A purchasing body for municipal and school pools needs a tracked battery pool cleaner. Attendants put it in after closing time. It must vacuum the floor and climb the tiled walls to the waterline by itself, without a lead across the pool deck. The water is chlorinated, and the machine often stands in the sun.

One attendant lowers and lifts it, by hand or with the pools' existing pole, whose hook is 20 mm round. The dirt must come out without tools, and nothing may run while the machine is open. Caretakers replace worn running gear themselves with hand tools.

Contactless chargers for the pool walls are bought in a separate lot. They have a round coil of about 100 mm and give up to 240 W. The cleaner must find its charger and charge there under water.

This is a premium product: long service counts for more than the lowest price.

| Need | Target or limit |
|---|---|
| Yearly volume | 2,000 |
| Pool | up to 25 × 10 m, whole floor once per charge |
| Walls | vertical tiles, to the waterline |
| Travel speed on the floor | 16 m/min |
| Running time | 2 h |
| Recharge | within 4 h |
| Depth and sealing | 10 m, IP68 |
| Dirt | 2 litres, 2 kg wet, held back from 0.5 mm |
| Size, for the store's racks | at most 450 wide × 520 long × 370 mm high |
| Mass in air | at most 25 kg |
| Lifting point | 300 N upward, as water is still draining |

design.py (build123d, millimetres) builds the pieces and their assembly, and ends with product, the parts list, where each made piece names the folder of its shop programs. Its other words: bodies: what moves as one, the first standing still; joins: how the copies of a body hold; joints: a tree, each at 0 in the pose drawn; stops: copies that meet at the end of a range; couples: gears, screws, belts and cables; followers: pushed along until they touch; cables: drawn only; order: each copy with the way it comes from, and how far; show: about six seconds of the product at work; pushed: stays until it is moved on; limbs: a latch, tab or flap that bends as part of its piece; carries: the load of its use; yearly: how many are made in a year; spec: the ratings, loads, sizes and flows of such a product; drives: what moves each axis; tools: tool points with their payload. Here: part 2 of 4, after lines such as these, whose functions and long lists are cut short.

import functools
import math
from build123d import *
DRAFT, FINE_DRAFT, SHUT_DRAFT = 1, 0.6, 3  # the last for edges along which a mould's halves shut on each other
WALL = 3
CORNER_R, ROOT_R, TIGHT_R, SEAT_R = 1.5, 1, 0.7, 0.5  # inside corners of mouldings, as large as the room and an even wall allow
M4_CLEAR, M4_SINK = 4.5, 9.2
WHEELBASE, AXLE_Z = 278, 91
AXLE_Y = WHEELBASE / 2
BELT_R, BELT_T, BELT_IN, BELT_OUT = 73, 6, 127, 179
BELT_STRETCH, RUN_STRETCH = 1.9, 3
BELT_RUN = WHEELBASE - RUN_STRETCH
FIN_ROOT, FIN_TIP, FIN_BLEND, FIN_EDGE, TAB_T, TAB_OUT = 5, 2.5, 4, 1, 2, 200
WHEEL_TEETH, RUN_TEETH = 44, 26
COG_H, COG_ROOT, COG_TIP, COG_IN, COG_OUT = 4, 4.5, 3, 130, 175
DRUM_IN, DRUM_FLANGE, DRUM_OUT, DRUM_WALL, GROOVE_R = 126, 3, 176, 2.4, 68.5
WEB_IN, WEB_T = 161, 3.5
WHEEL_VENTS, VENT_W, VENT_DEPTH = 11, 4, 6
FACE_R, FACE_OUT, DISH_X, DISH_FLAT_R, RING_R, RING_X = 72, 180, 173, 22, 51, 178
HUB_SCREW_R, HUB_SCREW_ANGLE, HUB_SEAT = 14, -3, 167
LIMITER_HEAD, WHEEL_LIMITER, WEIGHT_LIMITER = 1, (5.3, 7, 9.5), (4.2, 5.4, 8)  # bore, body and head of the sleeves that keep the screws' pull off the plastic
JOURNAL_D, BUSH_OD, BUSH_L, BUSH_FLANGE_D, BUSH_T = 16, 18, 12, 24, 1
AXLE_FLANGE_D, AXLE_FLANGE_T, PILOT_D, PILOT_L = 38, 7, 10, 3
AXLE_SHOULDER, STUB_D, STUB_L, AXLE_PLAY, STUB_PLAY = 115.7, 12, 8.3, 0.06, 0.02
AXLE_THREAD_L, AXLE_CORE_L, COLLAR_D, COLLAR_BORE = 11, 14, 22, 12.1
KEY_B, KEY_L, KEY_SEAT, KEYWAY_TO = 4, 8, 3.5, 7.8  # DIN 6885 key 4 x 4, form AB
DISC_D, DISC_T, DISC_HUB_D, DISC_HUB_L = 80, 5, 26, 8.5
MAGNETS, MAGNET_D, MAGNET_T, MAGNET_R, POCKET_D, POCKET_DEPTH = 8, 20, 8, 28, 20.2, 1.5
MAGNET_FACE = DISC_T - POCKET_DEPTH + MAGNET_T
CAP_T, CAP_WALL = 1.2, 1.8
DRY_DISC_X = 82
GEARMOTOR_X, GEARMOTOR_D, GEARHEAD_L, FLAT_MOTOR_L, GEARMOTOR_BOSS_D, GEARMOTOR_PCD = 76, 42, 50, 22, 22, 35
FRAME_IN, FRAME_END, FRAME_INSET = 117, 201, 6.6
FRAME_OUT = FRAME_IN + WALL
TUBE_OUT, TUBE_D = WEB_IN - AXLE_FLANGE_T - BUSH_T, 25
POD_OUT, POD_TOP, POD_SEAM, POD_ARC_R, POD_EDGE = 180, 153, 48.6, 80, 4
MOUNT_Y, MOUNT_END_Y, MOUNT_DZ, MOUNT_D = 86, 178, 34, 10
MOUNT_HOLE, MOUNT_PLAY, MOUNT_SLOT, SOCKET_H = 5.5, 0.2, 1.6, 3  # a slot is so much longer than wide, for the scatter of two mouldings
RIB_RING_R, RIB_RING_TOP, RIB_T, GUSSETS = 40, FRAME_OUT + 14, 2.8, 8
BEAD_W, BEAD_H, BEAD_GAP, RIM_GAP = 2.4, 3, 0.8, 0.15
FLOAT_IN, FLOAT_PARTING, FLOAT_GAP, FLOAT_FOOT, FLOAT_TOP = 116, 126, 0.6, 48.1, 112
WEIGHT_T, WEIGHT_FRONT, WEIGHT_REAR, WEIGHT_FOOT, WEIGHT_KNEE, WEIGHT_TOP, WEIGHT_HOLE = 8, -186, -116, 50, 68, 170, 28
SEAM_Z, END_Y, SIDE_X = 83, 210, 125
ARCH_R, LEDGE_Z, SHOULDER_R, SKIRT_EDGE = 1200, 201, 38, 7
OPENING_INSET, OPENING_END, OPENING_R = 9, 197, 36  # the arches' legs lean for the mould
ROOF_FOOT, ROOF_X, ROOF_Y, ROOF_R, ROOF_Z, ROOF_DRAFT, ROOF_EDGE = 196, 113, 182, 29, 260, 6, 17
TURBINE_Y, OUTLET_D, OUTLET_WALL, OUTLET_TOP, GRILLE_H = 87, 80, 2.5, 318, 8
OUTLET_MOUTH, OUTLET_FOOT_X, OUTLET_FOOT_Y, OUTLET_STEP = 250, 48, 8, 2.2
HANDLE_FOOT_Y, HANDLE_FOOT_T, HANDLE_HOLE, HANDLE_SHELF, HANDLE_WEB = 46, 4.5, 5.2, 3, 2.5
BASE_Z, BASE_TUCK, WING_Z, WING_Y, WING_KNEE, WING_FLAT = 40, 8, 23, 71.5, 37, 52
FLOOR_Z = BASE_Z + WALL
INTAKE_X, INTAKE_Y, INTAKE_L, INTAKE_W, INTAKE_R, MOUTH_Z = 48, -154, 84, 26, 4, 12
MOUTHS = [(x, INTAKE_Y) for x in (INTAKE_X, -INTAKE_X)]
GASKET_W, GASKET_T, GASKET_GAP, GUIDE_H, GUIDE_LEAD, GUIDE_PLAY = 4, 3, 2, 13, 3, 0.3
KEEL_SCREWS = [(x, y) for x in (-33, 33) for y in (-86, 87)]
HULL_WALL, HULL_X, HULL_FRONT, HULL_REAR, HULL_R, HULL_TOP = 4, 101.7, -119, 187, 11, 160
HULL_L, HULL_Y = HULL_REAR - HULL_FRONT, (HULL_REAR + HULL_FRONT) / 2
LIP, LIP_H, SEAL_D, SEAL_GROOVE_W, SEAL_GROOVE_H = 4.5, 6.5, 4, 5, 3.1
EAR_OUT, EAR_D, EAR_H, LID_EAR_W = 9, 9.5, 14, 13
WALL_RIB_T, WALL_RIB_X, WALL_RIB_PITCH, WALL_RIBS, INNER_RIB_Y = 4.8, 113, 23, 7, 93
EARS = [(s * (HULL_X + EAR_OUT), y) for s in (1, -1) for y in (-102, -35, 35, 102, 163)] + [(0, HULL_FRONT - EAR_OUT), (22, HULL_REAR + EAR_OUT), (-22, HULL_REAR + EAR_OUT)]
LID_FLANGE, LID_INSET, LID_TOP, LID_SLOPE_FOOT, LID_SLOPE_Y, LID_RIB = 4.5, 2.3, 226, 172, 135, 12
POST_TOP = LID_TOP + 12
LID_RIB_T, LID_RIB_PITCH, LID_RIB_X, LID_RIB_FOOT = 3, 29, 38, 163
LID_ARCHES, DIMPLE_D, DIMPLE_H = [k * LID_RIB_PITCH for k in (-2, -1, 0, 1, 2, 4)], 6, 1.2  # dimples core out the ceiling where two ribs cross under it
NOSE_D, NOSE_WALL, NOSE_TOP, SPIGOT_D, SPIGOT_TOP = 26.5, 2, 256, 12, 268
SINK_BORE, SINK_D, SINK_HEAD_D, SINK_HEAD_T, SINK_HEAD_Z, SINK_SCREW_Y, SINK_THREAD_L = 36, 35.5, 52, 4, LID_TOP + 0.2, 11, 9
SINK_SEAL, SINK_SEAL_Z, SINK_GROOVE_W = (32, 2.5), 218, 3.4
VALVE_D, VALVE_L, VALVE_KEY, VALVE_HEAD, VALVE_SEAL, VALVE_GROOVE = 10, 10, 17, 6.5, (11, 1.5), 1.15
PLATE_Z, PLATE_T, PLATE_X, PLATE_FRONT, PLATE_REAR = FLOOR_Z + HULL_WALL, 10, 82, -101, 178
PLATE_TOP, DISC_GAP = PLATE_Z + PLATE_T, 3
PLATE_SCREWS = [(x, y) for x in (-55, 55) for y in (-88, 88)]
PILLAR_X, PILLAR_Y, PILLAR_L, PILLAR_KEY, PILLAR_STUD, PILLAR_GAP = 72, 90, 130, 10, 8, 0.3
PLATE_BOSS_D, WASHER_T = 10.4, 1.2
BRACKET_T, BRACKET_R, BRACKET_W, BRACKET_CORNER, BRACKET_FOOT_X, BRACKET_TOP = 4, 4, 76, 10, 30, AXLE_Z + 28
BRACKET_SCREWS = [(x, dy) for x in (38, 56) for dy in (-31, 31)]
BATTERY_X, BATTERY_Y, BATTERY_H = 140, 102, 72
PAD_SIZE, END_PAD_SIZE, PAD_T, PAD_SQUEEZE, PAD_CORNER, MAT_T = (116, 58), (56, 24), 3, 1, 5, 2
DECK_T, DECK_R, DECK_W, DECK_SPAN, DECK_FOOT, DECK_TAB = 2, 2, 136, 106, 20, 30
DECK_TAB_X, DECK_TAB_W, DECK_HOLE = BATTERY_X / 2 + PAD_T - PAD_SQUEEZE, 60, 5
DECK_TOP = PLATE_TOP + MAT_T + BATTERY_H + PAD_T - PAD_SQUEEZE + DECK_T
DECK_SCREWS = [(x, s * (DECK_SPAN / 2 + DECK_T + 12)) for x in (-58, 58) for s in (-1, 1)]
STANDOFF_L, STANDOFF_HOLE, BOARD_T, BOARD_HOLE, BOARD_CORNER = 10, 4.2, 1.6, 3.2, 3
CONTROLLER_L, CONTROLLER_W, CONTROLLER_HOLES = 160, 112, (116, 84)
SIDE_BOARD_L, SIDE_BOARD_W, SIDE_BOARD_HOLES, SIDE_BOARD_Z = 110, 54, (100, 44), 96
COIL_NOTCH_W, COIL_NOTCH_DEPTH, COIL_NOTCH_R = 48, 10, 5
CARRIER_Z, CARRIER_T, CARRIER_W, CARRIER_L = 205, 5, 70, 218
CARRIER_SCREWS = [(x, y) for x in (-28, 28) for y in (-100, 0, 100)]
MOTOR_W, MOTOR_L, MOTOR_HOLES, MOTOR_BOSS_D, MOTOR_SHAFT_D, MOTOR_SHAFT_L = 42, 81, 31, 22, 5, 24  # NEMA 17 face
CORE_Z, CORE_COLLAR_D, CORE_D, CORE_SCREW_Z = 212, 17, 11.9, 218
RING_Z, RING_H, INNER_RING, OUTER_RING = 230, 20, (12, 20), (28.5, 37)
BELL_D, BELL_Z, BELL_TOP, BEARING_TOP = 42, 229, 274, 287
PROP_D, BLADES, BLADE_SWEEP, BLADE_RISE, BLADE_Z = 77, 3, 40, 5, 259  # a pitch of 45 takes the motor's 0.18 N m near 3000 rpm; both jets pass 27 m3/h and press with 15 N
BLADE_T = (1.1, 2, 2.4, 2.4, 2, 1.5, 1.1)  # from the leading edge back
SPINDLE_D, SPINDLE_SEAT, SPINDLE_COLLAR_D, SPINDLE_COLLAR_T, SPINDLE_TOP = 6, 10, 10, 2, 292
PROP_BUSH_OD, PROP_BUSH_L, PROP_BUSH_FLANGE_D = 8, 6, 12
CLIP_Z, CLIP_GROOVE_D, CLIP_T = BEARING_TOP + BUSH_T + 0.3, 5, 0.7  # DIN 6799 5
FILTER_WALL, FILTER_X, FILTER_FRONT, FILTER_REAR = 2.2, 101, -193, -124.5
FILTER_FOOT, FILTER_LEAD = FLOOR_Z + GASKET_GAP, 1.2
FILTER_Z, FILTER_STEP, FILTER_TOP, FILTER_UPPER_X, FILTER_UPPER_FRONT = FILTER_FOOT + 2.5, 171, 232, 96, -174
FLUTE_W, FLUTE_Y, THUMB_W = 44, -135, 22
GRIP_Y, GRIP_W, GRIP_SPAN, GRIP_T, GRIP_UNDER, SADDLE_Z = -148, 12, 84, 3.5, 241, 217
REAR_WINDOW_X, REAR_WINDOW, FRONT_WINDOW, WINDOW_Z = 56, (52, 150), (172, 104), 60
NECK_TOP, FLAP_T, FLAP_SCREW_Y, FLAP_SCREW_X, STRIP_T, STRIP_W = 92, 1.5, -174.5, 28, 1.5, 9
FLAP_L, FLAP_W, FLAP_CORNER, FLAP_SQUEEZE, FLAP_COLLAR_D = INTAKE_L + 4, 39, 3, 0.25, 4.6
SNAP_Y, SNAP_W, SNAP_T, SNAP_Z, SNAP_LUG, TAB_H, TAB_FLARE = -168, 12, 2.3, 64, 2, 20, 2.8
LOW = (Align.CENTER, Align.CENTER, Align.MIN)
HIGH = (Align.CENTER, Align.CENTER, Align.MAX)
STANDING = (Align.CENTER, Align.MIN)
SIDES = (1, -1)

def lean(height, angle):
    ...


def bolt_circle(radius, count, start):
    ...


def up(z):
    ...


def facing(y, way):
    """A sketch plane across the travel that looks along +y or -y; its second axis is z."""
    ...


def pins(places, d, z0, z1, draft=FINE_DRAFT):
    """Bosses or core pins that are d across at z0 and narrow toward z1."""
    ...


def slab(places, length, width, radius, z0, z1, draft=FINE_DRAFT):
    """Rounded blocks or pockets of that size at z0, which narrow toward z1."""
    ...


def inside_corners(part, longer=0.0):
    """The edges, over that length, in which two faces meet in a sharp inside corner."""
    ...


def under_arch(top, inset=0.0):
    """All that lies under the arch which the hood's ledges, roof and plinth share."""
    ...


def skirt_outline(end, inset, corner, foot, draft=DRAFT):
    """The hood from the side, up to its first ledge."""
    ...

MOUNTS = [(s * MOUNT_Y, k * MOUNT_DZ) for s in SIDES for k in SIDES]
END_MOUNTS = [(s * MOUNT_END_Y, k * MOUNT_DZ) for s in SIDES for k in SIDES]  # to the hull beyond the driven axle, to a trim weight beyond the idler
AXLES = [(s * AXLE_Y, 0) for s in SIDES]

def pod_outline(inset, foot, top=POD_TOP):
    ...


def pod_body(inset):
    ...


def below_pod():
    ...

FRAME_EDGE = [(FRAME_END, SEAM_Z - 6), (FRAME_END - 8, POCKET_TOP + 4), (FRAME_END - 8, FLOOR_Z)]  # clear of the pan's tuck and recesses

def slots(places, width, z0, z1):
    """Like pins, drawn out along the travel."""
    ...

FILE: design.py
@functools.cache
def make_side_frame(reamed=True):
    ring_r, ring_top = RIB_RING_R, RIB_RING_TOP
    with BuildPart() as rims:  # at both ends they reach out to the pan's wall, so that no water passes the filter by
        with BuildSketch(up(FRAME_OUT)):
            edge = [(FRAME_END + 1.6, SEAM_Z + 0.5), *FRAME_EDGE[:-1], (FRAME_END - 8, FLOOR_Z + ROOT_R)]
            Polygon(*[(y, z - AXLE_Z) for y, z in edge + [(y - BEAD_W, z) for y, z in edge[::-1]]][::-1], align=None)
            mirror(about=Plane.YZ)
        extrude(amount=WALL)
        split(bisect_by=Plane((0, SEAM_Z - AXLE_Z, SIDE_X - WALL - RIM_GAP), z_dir=(0, -lean(1, FINE_DRAFT), 1)), keep=Keep.BOTTOM)
    with BuildPart() as bead:  # inside the hood's arch
        with BuildSketch(up(FRAME_OUT)):
            with Locations((0, -AXLE_Z)):
                for inset, foot, mode in ((BEAD_GAP, SEAM_Z + 1, Mode.ADD), (BEAD_GAP + BEAD_W, BASE_Z, Mode.SUBTRACT)):
                    add(skirt_outline(OPENING_END - inset, OPENING_INSET + inset, OPENING_R - inset, foot, SHUT_DRAFT), mode=mode)
        extrude(amount=BEAD_H)
    with BuildPart() as pocket:  # between two gussets
        with BuildSketch(up(FRAME_OUT)) as outline:
            Circle(ring_r - RIB_T / 2)
            Circle(TUBE_D / 2 + 0.7, mode=Mode.SUBTRACT)
            Polygon((0, 0), (2 * ring_r, 0), bolt_circle(2 * ring_r, GUSSETS, 0)[1], align=None, mode=Mode.INTERSECT)
            with PolarLocations(0, GUSSETS):
                Rectangle(2 * ring_r, RIB_T, mode=Mode.SUBTRACT)
            fillet(outline.vertices(), CORNER_R)
        extrude(amount=TUBE_OUT - FRAME_OUT - 2, taper=-FINE_DRAFT)
        fillet(pocket.faces().sort_by(Axis.Z)[0].edges(), ROOT_R)
    with BuildPart() as housing:  # the axle's tube, braced to a ring inside the wheel
        with BuildSketch(Plane.XZ):
            rim = ring_r + RIB_T / 2
            Polygon((0, FRAME_OUT), (rim, FRAME_OUT), (rim - lean(ring_top - FRAME_OUT, DRAFT), ring_top), (ring_r - 2, ring_top), (TUBE_D / 2, TUBE_OUT - 3), (TUBE_D / 2 - lean(3, DRAFT), TUBE_OUT), (0, TUBE_OUT), align=None)
        revolve(axis=Axis.Z)
        with PolarLocations(0, GUSSETS):
            add(pocket.part, mode=Mode.SUBTRACT)
    with BuildPart() as frame:
        with BuildSketch(up(FRAME_IN)):
            with Locations((0, -AXLE_Z)):
                add(skirt_outline(END_Y - FRAME_INSET, FRAME_INSET, SHOULDER_R - FRAME_INSET, FLOOR_Z))
            for s in SIDES:
                Polygon(*[(s * y, z - AXLE_Z) for y, z in ((END_Y, FLOOR_Z), (END_Y, SEAM_Z), *FRAME_EDGE)][::s], align=None, mode=Mode.SUBTRACT)
        extrude(amount=WALL)
        add([rims.part, bead.part])
        add(split(pod_body(0), up(FRAME_OUT), Keep.TOP, mode=Mode.PRIVATE) - below_pod())
        add(pod_body(WALL), mode=Mode.SUBTRACT)
        with Locations(*AXLES):
            add(housing.part)
        with BuildSketch(up(FRAME_OUT)):  # ribs from the rings to the pod, and on both sides of the end screws
            for angles, reach in (((-23, -12, 0, 12, 23, 41), POD_ARC_R + 1), ((-125, 125), 50), ((-153, 153), 55)):
                with Locations(*[Pos(s * AXLE_Y, 0) * Rot(0, 0, 90 + s * (90 - angle)) * Pos(ring_r, 0) for s in SIDES for angle in angles]):
                    Rectangle(reach - ring_r, RIB_T, align=(Align.MIN, Align.CENTER))
        extrude(amount=DRUM_IN - FRAME_OUT - 1.5, taper=DRAFT)
        # The ribs' ends are rounded, then all that stands on the plate but the rims
        fillet(inside_corners(frame.part, DRUM_IN - FRAME_OUT - 2).filter_by(lambda e: abs((e % 0.5).Z) > 0.9), CORNER_R)
        roots = inside_corners(frame.part).filter_by_position(Axis.Z, FRAME_OUT - 0.1, FRAME_OUT + 0.1)
        fillet([e for e in roots if abs(e.center().X) < FRAME_END - 12 or e.center().Y > SEAM_Z + 0.8 - AXLE_Z], ROOT_R)
        # A round socket locates it on a boss of the hull, and a slotted one levels it; at that far end the screws stand in slots too
        add([pins([(MOUNT_Y, MOUNT_DZ)], MOUNT_D + 5, FRAME_IN, FRAME_IN - SOCKET_H), slots([(-MOUNT_Y, MOUNT_DZ)], MOUNT_D + 5, FRAME_IN, FRAME_IN - SOCKET_H)])
        fillet(inside_corners(frame.part).filter_by(lambda e: e.center().Z < FRAME_IN + 0.1 and e.center().Y > 0), ROOT_R)
        for sign, hole in ((1, pins), (-1, slots)):
            add(hole([(sign * MOUNT_Y, MOUNT_DZ)], MOUNT_D + MOUNT_PLAY, FRAME_IN - SOCKET_H, FRAME_IN), mode=Mode.SUBTRACT)
            add(hole([(x, y) for x, y in MOUNTS + END_MOUNTS if sign * x > 0], MOUNT_HOLE, FRAME_OUT, FRAME_IN), mode=Mode.SUBTRACT)
        with BuildSketch(Plane.XZ):  # cored from both ends, with lead-ins; reamed in line for two bushes
            r = BUSH_OD / 2
            Polygon((0, FRAME_IN), (r + 0.4, FRAME_IN), (r - 0.4, FRAME_IN + 0.8), (r - 0.8, (FRAME_IN + TUBE_OUT) / 2), (r - 0.4, TUBE_OUT - 0.8), (r + 0.4, TUBE_OUT), (0, TUBE_OUT), align=None)
        bore = revolve(axis=Axis.Z, mode=Mode.PRIVATE)
        with Locations(*AXLES):
            add(bore, mode=Mode.SUBTRACT)
            if reamed:
                Cylinder(r, TUBE_OUT, align=LOW, mode=Mode.SUBTRACT)
    return frame.part


def track_places():
    """One place for each cog, BELT_STRETCH outside the belt's inner face, with y pointing out of the loop."""
    half = [Pos(BELT_RUN * (k / RUN_TEETH - 0.5), BELT_R) for k in range(RUN_TEETH)]
    half += [Pos(BELT_RUN / 2, 0) * Rot(0, 0, -k * 360 / WHEEL_TEETH) * Pos(0, BELT_R) for k in range(WHEEL_TEETH // 2)]
    return half + [Rot(0, 0, 180) * p for p in half]


@functools.cache
def make_track():
    reach, back, fins = AXLE_Z - BELT_R, BELT_T - BELT_STRETCH, track_places()[1::2]
    with BuildSketch() as fin:
        Polygon((-FIN_ROOT / 2, back - 1), (FIN_ROOT / 2, back - 1), (FIN_TIP / 2, reach), (-FIN_TIP / 2, reach), align=None)
        fillet(fin.vertices().group_by(Axis.Y)[-1], FIN_EDGE)
    with BuildPart() as track:
        with BuildSketch(up(BELT_IN)) as section:
            SlotCenterToCenter(BELT_RUN, 2 * (BELT_R + back))
            with Locations(*fins):
                add(fin.sketch)
            fillet([v for v in section.vertices() for p in fins if math.dist((v.X, v.Y), tuple((p * Pos(0, back)).position)[:2]) < FIN_ROOT], FIN_BLEND)
            SlotCenterToCenter(BELT_RUN, 2 * (BELT_R - BELT_STRETCH), mode=Mode.SUBTRACT)
        extrude(amount=BELT_OUT - BELT_IN)
        with BuildSketch(up(BELT_OUT)):
            with Locations(*[p * Pos(0, reach / 2 + 0.2) for p in fins]):
                SlotOverall(reach - 0.6, TAB_T, rotation=90)
        extrude(amount=TAB_OUT - BELT_OUT)
        with BuildSketch(up(COG_IN)):
            with Locations(*track_places()):
                Polygon(*[(x / 2, y - BELT_STRETCH) for x, y in ((-COG_TIP, -COG_H), (COG_TIP, -COG_H), (COG_ROOT, 1), (-COG_ROOT, 1))], align=None)
        extrude(amount=COG_OUT - COG_IN)
    return track.part


def hub_screws():
    return bolt_circle(HUB_SCREW_R, 3, HUB_SCREW_ANGLE)


@functools.cache
def make_wheel():
    root, web_out = DRUM_IN + DRUM_FLANGE, WEB_IN + WEB_T
    fall, bore = lean(DRUM_OUT - root, FINE_DRAFT), GROOVE_R - DRUM_WALL
    with BuildPart() as wheel:
        with BuildSketch(Plane.XZ):
            Polygon((PILOT_D / 2 + 0.05, WEB_IN), (bore - fall, WEB_IN), (bore, DRUM_IN), (BELT_R, DRUM_IN), (BELT_R, root), (GROOVE_R, root), (GROOVE_R - fall, DRUM_OUT), (bore - 0.3, DRUM_OUT), (bore - 0.5, web_out), (PILOT_D / 2 + 0.05, web_out), align=None)
        revolve(axis=Axis.Z)
        with BuildSketch(up(root)):  # fine teeth for the track's cogs
            with PolarLocations(0, WHEEL_TEETH, start_angle=180 / WHEEL_TEETH):
                Polygon((GROOVE_R - 1.5, -2.9), (BELT_R - 0.05, -2.1), (BELT_R - 0.05, 2.1), (GROOVE_R - 1.5, 2.9), align=None)
        extrude(amount=DRUM_OUT - root, taper=FINE_DRAFT)
        with PolarLocations(0, WHEEL_VENTS):  # notches between the teeth flood and drain the room behind the face
            add(slab([(bore, 0)], 3 * DRUM_WALL, VENT_W, 0, DRUM_OUT, DRUM_OUT - VENT_DEPTH, SHUT_DRAFT), mode=Mode.SUBTRACT)
        with BuildSketch(up(web_out)):
            with PolarLocations(DISH_FLAT_R, 12, start_angle=HUB_SCREW_ANGLE):
                Rectangle(bore - DISH_FLAT_R + 0.5, 2.4, align=(Align.MIN, Align.CENTER))
        extrude(amount=DISH_X - WALL - 0.5 - web_out, taper=DRAFT)
        add(pins(hub_screws(), WHEEL_LIMITER[1] + 0.1, web_out, WEB_IN), mode=Mode.SUBTRACT)
    return wheel.part


@functools.cache
def make_wheel_face():
    lip_r, under = GROOVE_R - DRUM_WALL - 0.6, DISH_X - WALL
    with BuildPart() as face:
        with BuildSketch(Plane.XZ):
            with BuildLine():
                Line((0, DISH_X), (DISH_FLAT_R, DISH_X))
                TangentArc((DISH_FLAT_R, DISH_X), (RING_R, RING_X - 0.8), tangent=(1, 0))
                Line((RING_R, RING_X - 0.8), (RING_R + 0.6, RING_X + 0.4))
                ThreePointArc((RING_R + 0.6, RING_X + 0.4), (lip_r - 7, FACE_OUT - 0.3), (FACE_R - 4, FACE_OUT))
                TangentArc((FACE_R - 4, FACE_OUT), (FACE_R, DRUM_OUT + 0.5), tangent=(1, -0.05))
                Polyline((FACE_R, DRUM_OUT + 0.5), (FACE_R, DRUM_OUT), (lip_r, DRUM_OUT), (lip_r - 0.1, DRUM_OUT - 2.5), (lip_r - 1.8, DRUM_OUT - 2.5), (lip_r - 2, DRUM_OUT + 0.7), (RING_R, RING_X - 3.4))
                TangentArc((DISH_FLAT_R, under), (RING_R, RING_X - 3.4), tangent=(1, 0))
                Polyline((DISH_FLAT_R, under), (0, under), (0, DISH_X))
            make_face()
        revolve(axis=Axis.Z)
        add(pins(hub_screws(), 14.5, under + 1, WEB_IN + WEB_T, DRAFT))
        add(pins(hub_screws(), 10, DISH_X + 1, HUB_SEAT, DRAFT), mode=Mode.SUBTRACT)
        add(pins(hub_screws(), WHEEL_LIMITER[1] + 0.1, HUB_SEAT, WEB_IN), mode=Mode.SUBTRACT)
    return face.part


@functools.cache
def make_float():
    """Rigid closed-cell foam in each pod and in the wing under it."""
    inset, foot = WALL + FLOAT_GAP, FLOAT_FOOT
    with BuildPart() as block:
        outline = up(FLOAT_PARTING) * pod_outline(WALL - 0.3, foot, FLOAT_TOP + WALL)
        extrude(outline, amount=POD_OUT - WALL - FLOAT_PARTING, taper=DRAFT)
        chamfer(block.faces().sort_by(Axis.Z)[-1].edges(), 0.8)
        extrude(outline, amount=FLOAT_IN - FLOAT_PARTING, taper=DRAFT)
        with BuildSketch(up(FLOAT_PARTING)):
            half = [(WING_FLAT - inset + 1, WING_Z + inset), (WING_Y - inset - 1.5, WING_KNEE + inset), (WING_Y - inset - 1.5, foot + 3)]
            Polygon(*[(y, z - AXLE_Z) for y, z in half + [(-y, z) for y, z in half[::-1]]], align=None)
        extrude(amount=POD_OUT - inset - 1 - FLOAT_PARTING, taper=DRAFT)
    return block.part


@functools.cache
def make_wheel_float():
    """In each driven wheel, clear of the side frame's ribs; it lifts the heavy end."""
    rim, foot, ring, bore = GROOVE_R - DRUM_WALL - 0.2, DRUM_IN + 1.5, RIB_RING_R + 3.5, AXLE_FLANGE_D / 2 + 2
    with BuildPart() as block:
        with BuildSketch(Plane.XZ):
            Polygon((ring + 0.3, foot), (rim, foot), (rim - lean(WEB_IN - foot, DRAFT), WEB_IN), (bore, WEB_IN), (bore + 0.3, TUBE_OUT - 4.5), (ring, RIB_RING_TOP + 2), align=None)
        revolve(axis=Axis.Z)
    return block.part


WEIGHT_SCREWS = [(-MOUNT_END_Y, AXLE_Z + k * MOUNT_DZ) for k in SIDES]


@functools.cache
def weight_outline():
    """Its x is the robot's y, its y the robot's z; the step passes a boss of the base."""
    step = 8 - MOUNT_END_Y
    with BuildSketch() as outline:
        Polygon((WEIGHT_FRONT, WEIGHT_FOOT), (step, WEIGHT_FOOT), (step + WEIGHT_KNEE - WEIGHT_FOOT, WEIGHT_KNEE), (WEIGHT_REAR, WEIGHT_KNEE), (WEIGHT_REAR, WEIGHT_TOP), (WEIGHT_FRONT, WEIGHT_TOP), align=None)
        fillet(outline.vertices(), 4)
        with Locations((-AXLE_Y, AXLE_Z)):
            Circle(WEIGHT_HOLE / 2, mode=Mode.SUBTRACT)
    return outline.sketch


@functools.cache
def make_trim_weight():
    """Inside each side frame, round the idler's axle: it balances the drives at the other end."""
    with BuildPart() as weight:
        extrude(weight_outline(), amount=WEIGHT_T)
        with Locations(*WEIGHT_SCREWS):
            Cylinder(2, WEIGHT_T, align=LOW, mode=Mode.SUBTRACT)
    return weight.part


def keyway(end):
    """The seat of a key in a stub that ends at z = end and points along +z."""
    with BuildPart() as seat:
        with BuildSketch(Plane.YZ.offset(KEY_SEAT)):
            with Locations((0, end)):
                SlotOverall(2 * KEY_L + 0.2, KEY_B, rotation=90)
        extrude(amount=STUB_D)
    return seat.part


STUB_END = WEB_IN - AXLE_SHOULDER + STUB_L


@functools.cache
def make_axle():
    """From the flange's outer face inward along +z."""
    shoulder, journal, stub, flange, pilot = STUB_END - STUB_L, (JOURNAL_D - AXLE_PLAY) / 2, (STUB_D - STUB_PLAY) / 2, AXLE_FLANGE_D / 2, PILOT_D / 2
    with BuildPart() as axle:
        with BuildSketch(Plane.XZ):
            Polygon((0, -PILOT_L), (pilot - 0.5, -PILOT_L), (pilot, 0.5 - PILOT_L), (pilot, 0), (flange - 0.5, 0), (flange, 0.5), (flange, AXLE_FLANGE_T - 0.5), (flange - 0.5, AXLE_FLANGE_T), (journal, AXLE_FLANGE_T), (journal, shoulder - 0.4), (journal - 0.4, shoulder), (stub, shoulder), (stub, STUB_END - 0.4), (stub - 0.4, STUB_END), (0, STUB_END), align=None)
        revolve(axis=Axis.Z)
        add(keyway(STUB_END), mode=Mode.SUBTRACT)
        with Locations((0, 0, STUB_END)):
            Cylinder(2, AXLE_THREAD_L, align=HIGH, mode=Mode.SUBTRACT)
            Cylinder(1.65, AXLE_CORE_L, align=HIGH, mode=Mode.SUBTRACT)
        with Locations(*[(x, -y) for x, y in hub_screws()]):
            Cylinder(2.5, AXLE_FLANGE_T, align=LOW, mode=Mode.SUBTRACT)
    return axle.part


@functools.cache
def make_idler_collar():
    """Takes the coupling's place on an idler's axle."""
    with BuildPart() as collar:
        Cylinder(COLLAR_D / 2, DISC_HUB_L, align=LOW)
        chamfer(collar.edges().filter_by(GeomType.CIRCLE).sort_by(Axis.Z)[-1], 0.5)
        Cylinder(COLLAR_BORE / 2, DISC_HUB_L, align=LOW, mode=Mode.SUBTRACT)
    return collar.part


def magnet_places():
    return [Rot(0, 0, (k + 0.5) * 360 / MAGNETS) * Pos(MAGNET_R, 0, DISC_T - POCKET_DEPTH) for k in range(MAGNETS)]


@functools.cache
def make_coupling_disc():
    """Back iron of the track coupling, the same on the dry and the wet side; coated, as a magnetic grade pits in pool water,
    and bedded on a wet axle in retaining compound, which fills the bare bore and keyway."""
    rim, hub, bore = DISC_D / 2, DISC_HUB_D / 2, STUB_D / 2
    with BuildPart() as disc:
        with BuildSketch(Plane.XZ):
            Polygon((bore + 0.3, 0), (rim, 0), (rim, DISC_T - 0.4), (rim - 0.4, DISC_T), (hub, DISC_T), (hub, DISC_HUB_L - 0.4), (hub - 0.4, DISC_HUB_L), (bore, DISC_HUB_L), (bore, 0.3), align=None)
        revolve(axis=Axis.Z)
        with Locations(*magnet_places()):
            Cylinder(POCKET_D / 2, DISC_T, align=LOW, mode=Mode.SUBTRACT)
        Box(KEYWAY_TO, KEY_B, DISC_HUB_L, align=(Align.MIN, Align.CENTER, Align.MIN), mode=Mode.SUBTRACT)
    return disc.part


@functools.cache
def make_magnet_cap():
    """Filled with epoxy and pushed on, it pots the wet magnets."""
    rim, hub, top, slope = DISC_D / 2 + 0.05, DISC_HUB_D / 2 + 0.05, MAGNET_FACE + CAP_T, lean(MAGNET_FACE, FINE_DRAFT)
    with BuildPart() as cap:
        with BuildSketch(Plane.XZ):
            Polygon((rim + slope, 1), (rim + slope + CAP_WALL, 1), (rim + CAP_WALL, top - 0.6), (rim + CAP_WALL - 0.6, top), (hub + slope, top), (hub, DISC_T), (hub + CAP_WALL, DISC_T), (hub + CAP_WALL + slope, MAGNET_FACE), (rim, MAGNET_FACE), align=None)
        revolve(axis=Axis.Z)
        fillet(inside_corners(cap.part), ROOT_R)
    return cap.part


# ---------------------------------------------------------------- sealed hull: no shaft and no cable passes its wall
def hull_slab(grow, z0, z1, draft=FINE_DRAFT):
    return slab([(0, HULL_Y)], 2 * (HULL_X + grow), HULL_L + 2 * grow, HULL_R + grow, z0, z1, draft)


def ear_places():
    """Each ear with its x pointing out of the hull."""
    return [Pos(x, y) * Rot(0, 0, 90 if y > HULL_REAR else -90 if y < HULL_FRONT else 0 if x > 0 else 180) for x, y in EARS]


MOUNT_YS = (-MOUNT_Y, MOUNT_Y, MOUNT_END_Y)


def mount_places():
    """The ends of the bosses that carry the side frames, z pointing outward: each driven axle stands between four of them."""
    return [Location(Plane((s * FRAME_IN, y, AXLE_Z + k * MOUNT_DZ), z_dir=(s, 0, 0))) for s in SIDES for y in MOUNT_YS for k in SIDES]


SEAL_LINE = (LIP - HULL_WALL) / 2


@functools.cache
def make_hull():
    under_lip, reach = HULL_TOP - LIP_H, FRAME_IN - HULL_X + 2
    with BuildPart() as tub:
        add(hull_slab(0, HULL_TOP, FLOOR_Z))
        fillet(tub.faces().sort_by(Axis.Z)[0].edges(), 5)
    with BuildPart() as room:
        add(hull_slab(-HULL_WALL, HULL_TOP, PLATE_Z))
        fillet(room.faces().sort_by(Axis.Z)[0].edges(), 1.5)
    with BuildPart() as groove:
        add(hull_slab(SEAL_LINE + SEAL_GROOVE_W / 2, HULL_TOP, HULL_TOP - SEAL_GROOVE_H, 2))
        add(hull_slab(SEAL_LINE - SEAL_GROOVE_W / 2 + 0.1, HULL_TOP - SEAL_GROOVE_H, HULL_TOP, 2), mode=Mode.SUBTRACT)
        fillet(groove.faces().sort_by(Axis.Z)[0].edges(), SEAT_R)
    with BuildPart() as ear:
        add(pins([(0, 0)], EAR_D, HULL_TOP, HULL_TOP - EAR_H))
        add(slab([(-EAR_OUT / 2 - 1, 0)], EAR_OUT + 2, 3.2, 0, HULL_TOP, HULL_TOP - EAR_H))
    with BuildPart() as hull:
        add([tub.part, hull_slab(LIP, HULL_TOP, under_lip)])
        fillet(inside_corners(hull.part), ROOT_R)
        with Locations(*ear_places()):
            add(ear.part)
        add(slab([(s * (WALL_RIB_X - 8), (k - WALL_RIBS // 2) * WALL_RIB_PITCH) for s in SIDES for k in range(WALL_RIBS)], 16, WALL_RIB_T, 0, HULL_TOP, FLOOR_Z + 6))  # ribs against 1 bar
        add(slab([(s * x, HULL_REAR + 1.5) for s in SIDES for x in (8, 38, 54)], 4.2, 11, 0, HULL_TOP, FLOOR_Z + 6))
        with Locations(*mount_places()):
            add(pins([(0, 0)], MOUNT_D + 0.4, -reach - 5, 0))
        add(room.part, mode=Mode.SUBTRACT)
        add(slab([(s * x, HULL_FRONT + 9.5) for s in SIDES for x in (25, 50, 75)], WALL_RIB_T, 15, 0, PLATE_Z, under_lip))
        add(slab([(s * (HULL_X - 10), k * INNER_RIB_Y) for s in SIDES for k in SIDES], 16, WALL_RIB_T, 0, PLATE_Z, under_lip))
        fillet(inside_corners(hull.part).filter_by(lambda e: e.length > 10 or e.center().Z < HULL_TOP - EAR_H - 1), TIGHT_R)
        chamfer(hull.faces().sort_by(Axis.Z)[-1].inner_wires()[0].edges(), SEAT_R)  # for the root of the lid's spigot
        add(groove.part, mode=Mode.SUBTRACT)
        with Locations(*mount_places()):
            add(pins([(0, 0)], 3.9, 0, 0.4 - reach, 0.5), mode=Mode.SUBTRACT)
        add(pins(EARS, 3.4, HULL_TOP, HULL_TOP - EAR_H + 1.5, 0.3), mode=Mode.SUBTRACT)
        add([pins(PLATE_SCREWS, PLATE_BOSS_D, PLATE_Z, PLATE_TOP - 0.2), pins(KEEL_SCREWS, PLATE_BOSS_D, PLATE_Z, PLATE_TOP + 1)])
        add([pins(PLATE_SCREWS, 2.8, PLATE_TOP, PLATE_Z, 0.3), pins(KEEL_SCREWS, 3.4, FLOOR_Z, PLATE_TOP - 2.5, 0.3)], mode=Mode.SUBTRACT)
    return hull.part


@functools.cache
def lid_dome(inset):
    with BuildPart() as dome:
        add(hull_slab(-LID_INSET - inset, HULL_TOP - 4, LID_TOP - inset, DRAFT))
        slope = Plane((0, LID_SLOPE_Y, LID_TOP), z_dir=(0, LID_TOP - LID_SLOPE_FOOT, HULL_REAR - LID_INSET - LID_SLOPE_Y))
        split(bisect_by=slope.offset(-inset), keep=Keep.BOTTOM)
        fillet(dome.faces().filter_by(lambda f: f.normal_at().Z > 0.5).edges(), 7 - inset)
    return dome.part


TURBINES = [(0, s * TURBINE_Y) for s in (-1, 1)]
OUTLET_SCREWS = [(s * OUTLET_FOOT_X, y + k * OUTLET_FOOT_Y) for _, y in TURBINES for s in SIDES for k in SIDES]
HANDLE_SCREWS = [(0, s * HANDLE_FOOT_Y) for s in SIDES]
CEILING = LID_TOP - HULL_WALL
PILLARS = [(s * PILLAR_X, k * PILLAR_Y) for s in SIDES for k in SIDES]
PAD_Z = PLATE_TOP + PILLAR_L + PILLAR_GAP
SINK_FOOT = CARRIER_Z + CARRIER_T
SINK_TOP = SINK_HEAD_Z + SINK_HEAD_T
SINK_SCREWS = [(0, s * SINK_SCREW_Y) for s in SIDES]


def lid_ribs():
    """Haunched arches across and along, which keep the seam from caving in at 10 m depth."""
    crown, wall, last = CEILING - LID_RIB + 1, HULL_X - LID_INSET - HULL_WALL - 2, 4 * LID_RIB_PITCH
    across = [(LID_RIB_X, crown), (PILLAR_X + 4, crown - 19), (wall, LID_RIB_FOOT), (wall + 10, LID_RIB_FOOT), (wall + 10, HULL_TOP)]
    along = [(HULL_FRONT, HULL_TOP), (HULL_REAR, HULL_TOP), (HULL_REAR, LID_RIB_FOOT), (HULL_REAR - 14, LID_RIB_FOOT), (LID_SLOPE_Y - 12, crown - 10), (-PILLAR_Y + 12, crown - 10), (-PILLAR_Y - 9, crown - 19), (HULL_FRONT + 8, LID_RIB_FOOT), (HULL_FRONT, LID_RIB_FOOT)]
    with BuildPart() as arches:
        add(slab([(0, y) for y in LID_ARCHES], 2 * HULL_X, LID_RIB_T, 0, LID_TOP, HULL_TOP))
        add(slab([(s * (HULL_X + LID_RIB_X) / 2, y) for s in SIDES for y in (-PILLAR_Y, PILLAR_Y, LID_SLOPE_Y + 4)], HULL_X - LID_RIB_X + 1, LID_RIB_T, 0, LID_TOP, HULL_TOP))
        add(slab([(0, 0)], LID_RIB_T, 4 * LID_RIB_PITCH, 0, LID_TOP, HULL_TOP))
        with BuildSketch(Plane.XZ):
            Polygon(*across[::-1], *[(-x, z) for x, z in across], align=None)
        extrude(amount=END_Y, both=True, mode=Mode.SUBTRACT)
    with BuildPart() as ribs:
        add(slab([(s * x, HULL_Y) for s in SIDES for x in (LID_RIB_X, PILLAR_X)], LID_RIB_T, HULL_L, 0, LID_TOP, HULL_TOP))
        add(slab([(s * LID_RIB_X / 3, (last + END_Y) / 2) for s in SIDES], LID_RIB_T, END_Y - last, 0, LID_TOP, HULL_TOP))
        with BuildSketch(Plane.YZ):
            Polygon(*along, align=None)
        extrude(amount=SIDE_X, both=True, mode=Mode.SUBTRACT)
        add(arches.part)
        add(lid_dome(HULL_WALL / 2), mode=Mode.INTERSECT)
    return ribs.part


def sink_seat():
    """The bore that the heat sink's O-ring seals in, with its lead-in."""
    r = lambda z: SINK_BORE / 2 + lean(z - SINK_SEAL_Z, FINE_DRAFT)
    with BuildPart() as seat:
        with BuildSketch(Plane.XZ):
            Polygon((0, SINK_FOOT), (r(SINK_FOOT), SINK_FOOT), (r(LID_TOP - 2), LID_TOP - 2), (r(LID_TOP) + 0.7, LID_TOP), (0, LID_TOP), align=None)
        revolve(axis=Axis.Z)
    return seat.part

@functools.cache
def make_lid():
    with BuildPart() as lid:
        add(hull_slab(LIP, HULL_TOP, HULL_TOP + LID_FLANGE, DRAFT))
        with Locations(*ear_places()):
            add(slab([(-EAR_OUT / 2, 0)], EAR_OUT + EAR_D, LID_EAR_W, EAR_D / 2 - 0.5, HULL_TOP, HULL_TOP + LID_FLANGE, DRAFT))
        add(split(lid_dome(0), up(HULL_TOP + 1), Keep.TOP, mode=Mode.PRIVATE))
        add([pins(TURBINES, NOSE_D, LID_TOP, NOSE_TOP), pins(TURBINES, SPIGOT_D, NOSE_TOP, SPIGOT_TOP), pins(OUTLET_SCREWS, 8, LID_TOP, POST_TOP), pins(HANDLE_SCREWS, 10.5, LID_TOP, POST_TOP)])
        fillet(inside_corners(lid.part), ROOT_R)
        add(hull_slab(-HULL_WALL - 0.2, HULL_TOP, HULL_TOP - 4, 5))  # the spigot that centres it in the hull
        fillet(inside_corners(lid.part), SEAT_R)
        add([lid_dome(HULL_WALL), pins(TURBINES, NOSE_D - 2 * NOSE_WALL, CEILING, NOSE_TOP - WALL)], mode=Mode.SUBTRACT)
        add([lid_ribs(), pins(CARRIER_SCREWS, 8, CEILING, CARRIER_Z + CARRIER_T), pins(PILLARS, 12.5, CEILING, PAD_Z), pins([(0, 0)], SINK_BORE + 2 * WALL, CEILING, SINK_FOOT + 1)])
        on_dome = lambda edge: lid_dome(HULL_WALL).shell().distance_to(edge @ 0.5) < 0.01
        upright = inside_corners(lid.part).filter_by(lambda e: abs((e % 0.5).Z) > 0.99 and e.center().Y < LID_SLOPE_Y)
        fillet(upright.filter_by(on_dome, reverse=True), ROOT_R)  # where the ribs cross
        fillet(inside_corners(lid.part).filter_by(lambda e: on_dome(e) or e.center().Z > LID_TOP), SEAT_R)
        crossings = [(s * x, y) for s in SIDES for x in (LID_RIB_X, PILLAR_X) for y in LID_ARCHES] + [(0, s * k * LID_RIB_PITCH) for s in SIDES for k in (1, 2)]
        add([pins(crossings, DIMPLE_D, LID_TOP, LID_TOP - DIMPLE_H, 45), pins(PILLARS, 5.5, PAD_Z, CEILING), sink_seat()], mode=Mode.SUBTRACT)
        add([pins(CARRIER_SCREWS, 2.8, CARRIER_Z + CARRIER_T, CEILING, 0.3), pins(OUTLET_SCREWS, 2.8, POST_TOP, LID_TOP, 0.3), pins(HANDLE_SCREWS, 3.9, POST_TOP, LID_TOP - 0.6, 0.3), pins(EARS, 4.6, HULL_TOP + LID_FLANGE, HULL_TOP)], mode=Mode.SUBTRACT)
        with Locations(*[(x, y, SPIGOT_TOP) for x, y in TURBINES]):
            Cylinder((SPINDLE_D + 0.1) / 2, SPINDLE_SEAT + 1, align=HIGH, mode=Mode.SUBTRACT)
    return lid.part


# ---------------------------------------------------------------- inner frame
FRAME_TAPS = DECK_SCREWS + [(s * x, AXLE_Y + dy) for s in SIDES for x, dy in BRACKET_SCREWS]


@functools.cache
def plate_outline():
    with BuildSketch() as outline:
        with Locations((0, PLATE_FRONT)):
            RectangleRounded(2 * PLATE_X, PLATE_REAR - PLATE_FRONT, 8, align=STANDING)
        with Locations(*[(s * (DRY_DISC_X - DISC_GAP + 10), AXLE_Y) for s in SIDES]):  # running room for the dry coupling discs
            RectangleRounded(20, 56, 2, mode=Mode.SUBTRACT)
        with Locations((0, PLATE_REAR)):  # room for the charging coil, which sinks with the hull's wall at depth
            RectangleRounded(COIL_NOTCH_W, 2 * COIL_NOTCH_DEPTH, COIL_NOTCH_R, mode=Mode.SUBTRACT)
        with Locations(*PLATE_SCREWS, *KEEL_SCREWS):
            Circle(PLATE_BOSS_D / 2 + 0.3, mode=Mode.SUBTRACT)
    return outline.sketch


@functools.cache
def make_frame_plate():
    """Carries drives and battery and spreads their heat; at depth it backs the hull's floor, and its pillars prop the lid."""
    with BuildPart() as plate:
        extrude(plate_outline(), amount=PLATE_T)
        with Locations(*FRAME_TAPS):
            Cylinder(2, PLATE_T, align=LOW, mode=Mode.SUBTRACT)
        with Locations(*PILLARS):
            Cylinder(3, PLATE_T, align=LOW, mode=Mode.SUBTRACT)
    return plate.part


def gearmotor_screws():
    return bolt_circle(GEARMOTOR_PCD / 2, 4, 45)


@functools.cache
def make_motor_bracket():
    """Its foot lies on z = 0, and the gearmotor's face on x = 0."""
    height, foot, axis = BRACKET_TOP - PLATE_TOP, GEARMOTOR_X - BRACKET_FOOT_X, AXLE_Z - PLATE_TOP
    with BuildPart() as bracket:
        with BuildSketch(Plane.XZ) as section:
            Polygon((-foot, 0), (BRACKET_T, 0), (BRACKET_T, height), (0, height), (0, BRACKET_T), (-foot, BRACKET_T), align=None)
            for corner, radius in (((BRACKET_T, 0), BRACKET_R + BRACKET_T), ((0, BRACKET_T), BRACKET_R)):
                fillet(section.vertices().sort_by_distance(corner)[0], radius)
        extrude(amount=BRACKET_W / 2, both=True)
        fillet(bracket.edges().filter_by(Axis.X).group_by(Axis.Z)[-1], BRACKET_CORNER)
        with Locations(*[(x - GEARMOTOR_X, dy) for x, dy in BRACKET_SCREWS]):
            Cylinder(M4_CLEAR / 2, BRACKET_T, align=LOW, mode=Mode.SUBTRACT)
        with Locations(Plane((BRACKET_T, 0, axis), x_dir=(0, 1, 0), z_dir=(1, 0, 0))):
            Hole(GEARMOTOR_BOSS_D / 2 + 0.1, BRACKET_T)
            with Locations(*gearmotor_screws()):
                CounterSinkHole(M4_CLEAR / 2, M4_SINK / 2, BRACKET_T, 90)
    return bracket.part


def standoff_places():
    """On the deck's inner faces, z pointing out through the sheet: the controller's four, the receiver's four, the protection board's four."""
    grid = lambda holes: [Pos(s * holes[0] / 2, k * holes[1] / 2) for s in SIDES for k in SIDES]
    return [place * p for place, holes in zip(board_places(0), (CONTROLLER_HOLES, SIDE_BOARD_HOLES, SIDE_BOARD_HOLES)) for p in grid(holes)]


def board_places(height=STANDOFF_L):
    return [Pos(0, 0, DECK_TOP - DECK_T + height), *[Location(facing(s * (DECK_SPAN / 2 + height), s)) * Pos(0, SIDE_BOARD_Z) for s in SIDES]]


@functools.cache
def make_deck():
    """Clamps the battery to the plate and carries the three boards."""
    t, leg, under, tab = DECK_T, DECK_SPAN / 2, DECK_TOP - DECK_T, DECK_TAB_X
    with BuildPart() as deck:
        with BuildSketch(Plane.YZ) as section:
            toe = leg + t + DECK_FOOT
            Polygon((0, under), (leg, under), (leg, PLATE_TOP), (toe, PLATE_TOP), (toe, PLATE_TOP + t), (leg + t, PLATE_TOP + t), (leg + t, DECK_TOP), (0, DECK_TOP), align=None)
            for corner, radius in (((leg, under), DECK_R), ((leg + t, DECK_TOP), DECK_R + t), ((leg, PLATE_TOP), DECK_R + t), ((leg + t, PLATE_TOP + t), DECK_R)):
                fillet(section.vertices().sort_by_distance(corner)[0], radius)
            mirror(about=Plane.YZ)
        extrude(amount=DECK_W / 2, both=True)
        with BuildSketch(Plane.XZ) as section:
            Polygon((0, under), (tab, under), (tab, DECK_TOP - DECK_TAB), (tab + t, DECK_TOP - DECK_TAB), (tab + t, DECK_TOP), (0, DECK_TOP), align=None)
            for corner, radius in (((tab, under), DECK_R), ((tab + t, DECK_TOP), DECK_R + t)):
                fillet(section.vertices().sort_by_distance(corner)[0], radius)
            mirror(about=Plane.YZ)
        extrude(amount=DECK_TAB_W / 2, both=True)
        with Locations(*[(x, y, PLATE_TOP) for x, y in DECK_SCREWS]):
            Cylinder(DECK_HOLE / 2, t, align=LOW, mode=Mode.SUBTRACT)
        with Locations(*standoff_places()):
            Cylinder(STANDOFF_HOLE / 2, t, align=LOW, mode=Mode.SUBTRACT)
    return deck.part


def cushion(length, width, thickness):
    with BuildPart() as pad:
        with BuildSketch():
            RectangleRounded(length, width, PAD_CORNER)
        extrude(amount=thickness)
    return pad.part


@functools.cache
def make_battery_pad():
    """On the pack's top and on both its long sides: it cushions the cells and keeps the standoffs off them."""
    return cushion(*PAD_SIZE, PAD_T)


@functools.cache
def make_end_pad():
    """Between each end of the pack and the deck's tab."""
    return cushion(*END_PAD_SIZE, PAD_T)


@functools.cache
def make_battery_mat():
    """Keeps the cells' ends and links off the plate, and off its heat."""
    return cushion(BATTERY_X + 4, BATTERY_Y + 2, MAT_T)


def board(length, width, holes):
    with BuildPart() as card:
        with BuildSketch():
            RectangleRounded(length, width, BOARD_CORNER)
            with GridLocations(*holes, 2, 2):
                Circle(BOARD_HOLE / 2, mode=Mode.SUBTRACT)
        extrude(amount=BOARD_T)
    return card.part


def make_controller_board():
    return board(CONTROLLER_L, CONTROLLER_W, CONTROLLER_HOLES)


def make_receiver_board():
    return board(SIDE_BOARD_L, SIDE_BOARD_W, SIDE_BOARD_HOLES)


def make_protection_board():
    return board(SIDE_BOARD_L, SIDE_BOARD_W, SIDE_BOARD_HOLES)


# ---------------------------------------------------------------- turbines
MOTOR_SCREWS = [(s * MOTOR_HOLES / 2, y + k * MOTOR_HOLES / 2) for _, y in TURBINES for s in SIDES for k in SIDES]


@functools.cache
def make_motor_carrier():
    with BuildPart() as carrier:
        with BuildSketch():
            RectangleRounded(CARRIER_W, CARRIER_L, 6)
            for places, d in ((TURBINES, MOTOR_BOSS_D + 0.2), (MOTOR_SCREWS, 3.6), (CARRIER_SCREWS, 3.9), (SINK_SCREWS, M4_CLEAR), ([(0, 0)], VALVE_D + 1)):
                with Locations(*places):
                    Circle(d / 2, mode=Mode.SUBTRACT)
        extrude(amount=CARRIER_T)
    return carrier.part


@functools.cache
def make_heat_sink():
    """Stands on the carrier and passes the lid: it leads the turbine motors' 25 W into the pumped water, and holds the relief valve."""
    body, head, groove, neck, top = SINK_D / 2, SINK_HEAD_D / 2, SINK_SEAL[0] / 2, SINK_HEAD_Z - SINK_FOOT, SINK_TOP - SINK_FOOT
    low, high = (SINK_SEAL_Z - SINK_FOOT + s * SINK_GROOVE_W / 2 for s in (-1, 1))
    with BuildPart() as sink:
        with BuildSketch(Plane.XZ):
            Polygon((VALVE_D / 2, 0), (body - 0.8, 0), (body, 0.8), (body, low), (groove, low), (groove, high), (body, high), (body, neck), (head, neck), (head, top - 0.5), (head - 0.5, top), (VALVE_D / 2, top), align=None)
        revolve(axis=Axis.Z)
        with Locations(*SINK_SCREWS):
            Cylinder(2, SINK_THREAD_L, align=LOW, mode=Mode.SUBTRACT)
            Cylinder(1.65, SINK_THREAD_L + 2, align=LOW, mode=Mode.SUBTRACT)
    return sink.part


CORE_BORE = MOTOR_SHAFT_L + CARRIER_Z - CORE_Z + 2


@functools.cache
def make_magnet_core():
    """Carries the inner ring magnet on the motor's shaft."""
    collar, stem, step, top = CORE_COLLAR_D / 2, CORE_D / 2, RING_Z - CORE_Z, RING_Z + RING_H - CORE_Z
    with BuildPart() as core:
        with BuildSketch(Plane.XZ):
            Polygon((0, 0), (collar - 0.5, 0), (collar, 0.5), (collar, step), (stem, step), (stem, top - 0.5), (stem - 0.5, top), (0, top), align=None)
        revolve(axis=Axis.Z)
        Cylinder(MOTOR_SHAFT_D / 2, CORE_BORE, align=LOW, mode=Mode.SUBTRACT)
        with Locations(Plane((0, 0, CORE_SCREW_Z - CORE_Z), z_dir=(1, 0, 0))):
            Cylinder(2, collar, align=LOW, mode=Mode.SUBTRACT)
    return core.part


@functools.cache
def make_spindle():
    seat, collar, journal, groove, top, clip = SPINDLE_D / 2, SPINDLE_COLLAR_D / 2, (SPINDLE_D - AXLE_PLAY) / 2, CLIP_GROOVE_D / 2, SPINDLE_TOP - SPIGOT_TOP, CLIP_Z - SPIGOT_TOP
    with BuildPart() as spindle:
        with BuildSketch(Plane.XZ):
            Polygon((0, -SPINDLE_SEAT), (seat - 0.4, -SPINDLE_SEAT), (seat, 0.4 - SPINDLE_SEAT), (seat, 0), (collar, 0), (collar, SPINDLE_COLLAR_T), (journal, SPINDLE_COLLAR_T), (journal, clip), (groove, clip), (groove, clip + CLIP_T + 0.05), (journal, clip + CLIP_T + 0.05), (journal, top - 0.4), (journal - 0.4, top), (0, top), align=None)
        revolve(axis=Axis.Z)
    return spindle.part


def blade_sweep(r0, r1, under=False):
    """The three blades; or, under, all that lies below their middle surfaces, down past the bell and widening that way."""
    with BuildPart() as part:
        last = len(BLADE_T) - 1
        for k, thickness in enumerate(BLADE_T):
            z = BLADE_Z + BLADE_RISE * k / last
            with BuildSketch(Plane(Rot(0, 0, BLADE_SWEEP * k / last) * Pos(0, 0, z) * Rot(90 + under * DRAFT * (k - last / 2), 0, 0))):
                foot, top = (BELL_Z - 2 - z, 0) if under else (-thickness / 2, thickness / 2)
                Polygon((r0, foot), (r1 + under * lean(-foot, SHUT_DRAFT), foot), (r1, top), (r0, top), align=None)
        loft()
    return [Rot(0, 0, k * 360 / BLADES) * part.part for k in range(BLADES)]


@functools.cache
def make_propeller(reamed=True):
    bell, seat, roof, bore = BELL_D / 2, OUTER_RING[1] / 2 + 0.05, SPIGOT_TOP + SPINDLE_COLLAR_T + BUSH_T, PROP_BUSH_OD / 2
    shoulder = RING_Z + RING_H
    with BuildPart() as blades:
        add(blade_sweep(bell - 2, PROP_D / 2 + 1))
        Cylinder(PROP_D / 2, BELL_TOP, align=LOW, mode=Mode.INTERSECT)
    with BuildPart() as pads:  # under each blade the bell's draft is turned round
        add(blade_sweep(bell - 1.5, bell + 3, under=True))
        add(pins([(0, 0)], BELL_D + 0.4 + 2 * lean(BELL_TOP - BELL_Z, DRAFT), BELL_TOP, BELL_Z, DRAFT), mode=Mode.INTERSECT)
    with BuildPart() as propeller:
        with BuildSketch(Plane.XZ):
            neck = bell - lean(BELL_TOP - BELL_Z, DRAFT)
            Polygon((seat + 0.22, BELL_Z), (bell, BELL_Z), (neck, BELL_TOP - 1.5), (neck - 1.5, BELL_TOP), (bore + 3, BELL_TOP), (bore + 2.6, BEARING_TOP), (bore + 0.3, BEARING_TOP), (bore - 0.3, BEARING_TOP - 0.6), (bore - 0.5, (roof + BEARING_TOP) / 2), (bore - 0.3, roof + 0.6), (bore + 0.3, roof), (seat - 1.2, roof), (seat - 0.9, shoulder), (seat, shoulder), align=None)
        revolve(axis=Axis.Z)
        fillet(inside_corners(propeller.part).filter_by(lambda e: e.center().Z > shoulder + 1), CORNER_R)
        add([blades.part, pads.part])
        if reamed:
            Cylinder(bore, BEARING_TOP, align=LOW, mode=Mode.SUBTRACT)
    return propeller.part


# ---------------------------------------------------------------- filter
def filter_outline(inset):
    with BuildSketch() as outline:
        with Locations((0, FILTER_FRONT + inset)):
            RectangleRounded(2 * (FILTER_X - inset), FILTER_REAR - FILTER_FRONT - 2 * inset, 8 - inset, align=STANDING)
        with Locations((0, FLUTE_Y - inset)):
            Rectangle(FLUTE_W + 2 * inset, 30, align=STANDING, mode=Mode.SUBTRACT)
    return outline.sketch


def flutes(places, length, width, inset, foot):
    """Recesses of that size at their foot, which run out upward."""
    grow = 2 * (inset + lean(FILTER_TOP - foot + inset, FINE_DRAFT))
    return slab(places, length + grow, width + grow, 0, FILTER_TOP, foot - inset)


def grip_opening(inset):
    """Room for four fingers under the grip; it widens upward and forward."""
    start = 2 * FILTER_FRONT - GRIP_Y - 10
    grow = inset + lean(GRIP_Y - start, FINE_DRAFT)
    with BuildPart() as part:
        with BuildSketch(facing(start, 1)):
            Polygon(*[(s * (GRIP_SPAN / 2 + grow + lean(z - GRIP_UNDER, DRAFT)), z) for s, z in ((-1, SADDLE_Z - grow), (1, SADDLE_Z - grow), (1, GRIP_UNDER + grow), (-1, GRIP_UNDER + grow))], align=None)
        extrude(amount=FILTER_REAR + 5 - start, taper=FINE_DRAFT)
    return part.part


@functools.cache
def basket_body(inset):
    """An upturned cup that follows the hood; the flute behind passes the hull's ear and the outlet, those at the sides take a thumb."""
    with BuildPart() as body:
        add(slab([(0, (FILTER_FRONT + FILTER_REAR) / 2)], 2 * (FILTER_X - inset), FILTER_REAR - FILTER_FRONT - 2 * inset, 8 - inset, FILTER_Z, FILTER_STEP - inset))
        add(flutes([(s * (FILTER_UPPER_X + 10), SNAP_Y) for s in SIDES], 20, THUMB_W, inset, SNAP_Z), mode=Mode.SUBTRACT)
        add(slab([(0, (FILTER_UPPER_FRONT + FILTER_REAR) / 2)], 2 * (FILTER_UPPER_X - inset), FILTER_REAR - FILTER_UPPER_FRONT - 2 * inset, 8 - inset, FILTER_Z, FILTER_TOP - inset))
        add([flutes([(0, FLUTE_Y + 15)], FLUTE_W, 30, inset, FILTER_Z), grip_opening(inset)], mode=Mode.SUBTRACT)
    return body.part


def filter_windows():
    """Each window's plane on the basket's outer face, looking out, with its size and its panes."""
    wall = lambda x, y, way: Location(facing(y, way)) * Pos(x, FILTER_Z) * Rot(-FINE_DRAFT, 0, 0)
    return [(wall(x, y, way) * Pos(0, WINDOW_Z - FILTER_Z + size[1] / 2), size, panes) for x, y, way, size, panes in ((0, FILTER_FRONT, -1, FRONT_WINDOW, (4, 2)), (REAR_WINDOW_X, FILTER_REAR, 1, REAR_WINDOW, (1, 4)), (-REAR_WINDOW_X, FILTER_REAR, 1, REAR_WINDOW, (1, 4)))]


@functools.cache
def make_filter_basket():
    with BuildPart() as grip:  # the hood bears on its two horns, and so presses the filter on to its gaskets
        add(slab([(0, GRIP_Y)], GRIP_SPAN + 2 * GRIP_T, GRIP_W, 0, FILTER_TOP, ROOF_Z))
        add(under_arch(ROOF_Z, WALL), mode=Mode.INTERSECT)
        add([grip_opening(0), slab([(0, GRIP_Y)], GRIP_SPAN, 2 * GRIP_W, 0, ROOF_Z, GRIP_UNDER + GRIP_T)], mode=Mode.SUBTRACT)
    with BuildPart() as basket:
        add([basket_body(0), grip.part])
        add(slab([(s * FILTER_X, SNAP_Y) for s in SIDES], 2 * SNAP_LUG, SNAP_W + 2, 0, FILTER_Z, SNAP_Z))  # lugs for the floor's hooks
        add(basket_body(FILTER_WALL), mode=Mode.SUBTRACT)
        for place, (width, height), (across, high) in filter_windows():
            with BuildSketch(Plane(place)):
                with GridLocations((width + 5) / across, (height + 5) / high, across, high):
                    RectangleRounded((width + 5) / across - 5, (height + 5) / high - 5, 3)
            extrude(amount=FILTER_WALL + 1, both=True, mode=Mode.SUBTRACT)
    return basket.part


FLAP_SCREWS = [(s * INTAKE_X + k * FLAP_SCREW_X, FLAP_SCREW_Y) for s in SIDES for k in SIDES]
SNAP_X, SNAP_KNEE, STRIP_Z = FILTER_X + SNAP_LUG + 0.3, SNAP_Z + 6, NECK_TOP + FLAP_T - FLAP_SQUEEZE
SNAP_BACK = [(SNAP_X + SNAP_T, FILTER_FOOT), (SNAP_X + SNAP_T + lean(SNAP_KNEE - FILTER_FOOT, FINE_DRAFT), SNAP_KNEE), (SNAP_X + SNAP_T + TAB_FLARE, SNAP_Z + TAB_H)]


def snap_taper(*outline):
    """That outline on both sides, as wide as a hook, which narrows from its root to its tab."""
    with BuildPart() as part:
        with BuildSketch(Plane.XZ):
            Polygon(*outline, align=None)
        extrude(amount=END_Y, both=True)
        add(slab([(SNAP_X, SNAP_Y)], 20, SNAP_W + 2 * lean(SNAP_Z - FILTER_FOOT, SHUT_DRAFT), 0, FILTER_FOOT, SNAP_Z + TAB_H, SHUT_DRAFT), mode=Mode.INTERSECT)
        mirror(about=Plane.YZ)
    return part.part


def snap_windows():
    """The openings under the barbs, through which their steel comes."""
    tip, under = FILTER_X + 0.3, SNAP_Z + 0.1
    rise = under - FILTER_FOOT
    return snap_taper((SNAP_X, FILTER_FOOT), (SNAP_X - lean(rise, FINE_DRAFT), under), (tip, under), (tip - lean(rise, SHUT_DRAFT), FILTER_FOOT))


@functools.cache
def make_filter_floor():
    """The tall necks keep the settled dirt off the flaps."""
    # above its barb, each hook flares into a tab that a thumb pushes out with 8 N
    hooks = snap_taper(*SNAP_BACK, (SNAP_X + TAB_FLARE + 0.3, SNAP_Z + TAB_H), (SNAP_X, SNAP_KNEE), (FILTER_X + 0.3, SNAP_Z + 0.7), (FILTER_X + 0.3, FILTER_FOOT))
    with BuildPart() as floor:
        extrude(up(FILTER_FOOT) * filter_outline(0), amount=FILTER_Z - FILTER_FOOT)
        chamfer(floor.faces().sort_by(Axis.Z)[0].edges(), FILTER_LEAD)
        with BuildSketch(up(FILTER_FOOT)):
            with Locations((0, SNAP_Y)):
                Rectangle(2 * (SNAP_X + SNAP_T), SNAP_W + 8)
        extrude(amount=FILTER_Z - FILTER_FOOT)
        with BuildSketch(up(FILTER_Z)):  # the rim that centres the basket
            add(filter_outline(FILTER_WALL + 0.3))
            add(filter_outline(FILTER_WALL + 2.1), mode=Mode.SUBTRACT)
        extrude(amount=2.8)
        add([hooks, slab(MOUTHS, INTAKE_L + 4.6, INTAKE_W + 4.6, INTAKE_R + 2.3, FILTER_Z, NECK_TOP), pins(FLAP_SCREWS, 8, FILTER_Z, NECK_TOP), slab([(x, y + 4) for x, y in FLAP_SCREWS], 2.6, 6, 0, FILTER_Z, NECK_TOP)])
        add(pins(FLAP_SCREWS, FLAP_COLLAR_D, NECK_TOP, STRIP_Z))  # the strip bears on these, and squeezes the flaps by a sixth
        add([snap_windows(), slab(MOUTHS, INTAKE_L + 0.2, INTAKE_W + 0.2, INTAKE_R, FILTER_FOOT, NECK_TOP), pins(FLAP_SCREWS, 4, FILTER_FOOT, NECK_TOP - 12), pins(FLAP_SCREWS, 2.35, STRIP_Z, NECK_TOP - 9.5, 0.3)], mode=Mode.SUBTRACT)
    return floor.part


@functools.cache
def make_filter_gasket():
    """Stuck round each intake of the base; the filter squeezes it by a third."""
    with BuildPart() as gasket:
        with BuildSketch():
            RectangleRounded(INTAKE_L + 2 * GASKET_W, INTAKE_W + 2 * GASKET_W, INTAKE_R + GASKET_W)
            RectangleRounded(INTAKE_L, INTAKE_W, INTAKE_R, mode=Mode.SUBTRACT)
        extrude(amount=GASKET_T)
    return gasket.part


@functools.cache
def make_intake_flap():
    """From its line of screws; the flow lifts it, and it keeps the dirt in when the turbines stop."""
    with BuildPart() as flap:
        with BuildSketch():
            with Locations((0, -5.5)):
                RectangleRounded(FLAP_L, FLAP_W + 1.5, FLAP_CORNER, align=STANDING)
            with GridLocations(2 * FLAP_SCREW_X, 0, 2, 1):
                Circle(FLAP_COLLAR_D / 2, mode=Mode.SUBTRACT)
        extrude(amount=FLAP_T)
    return flap.part
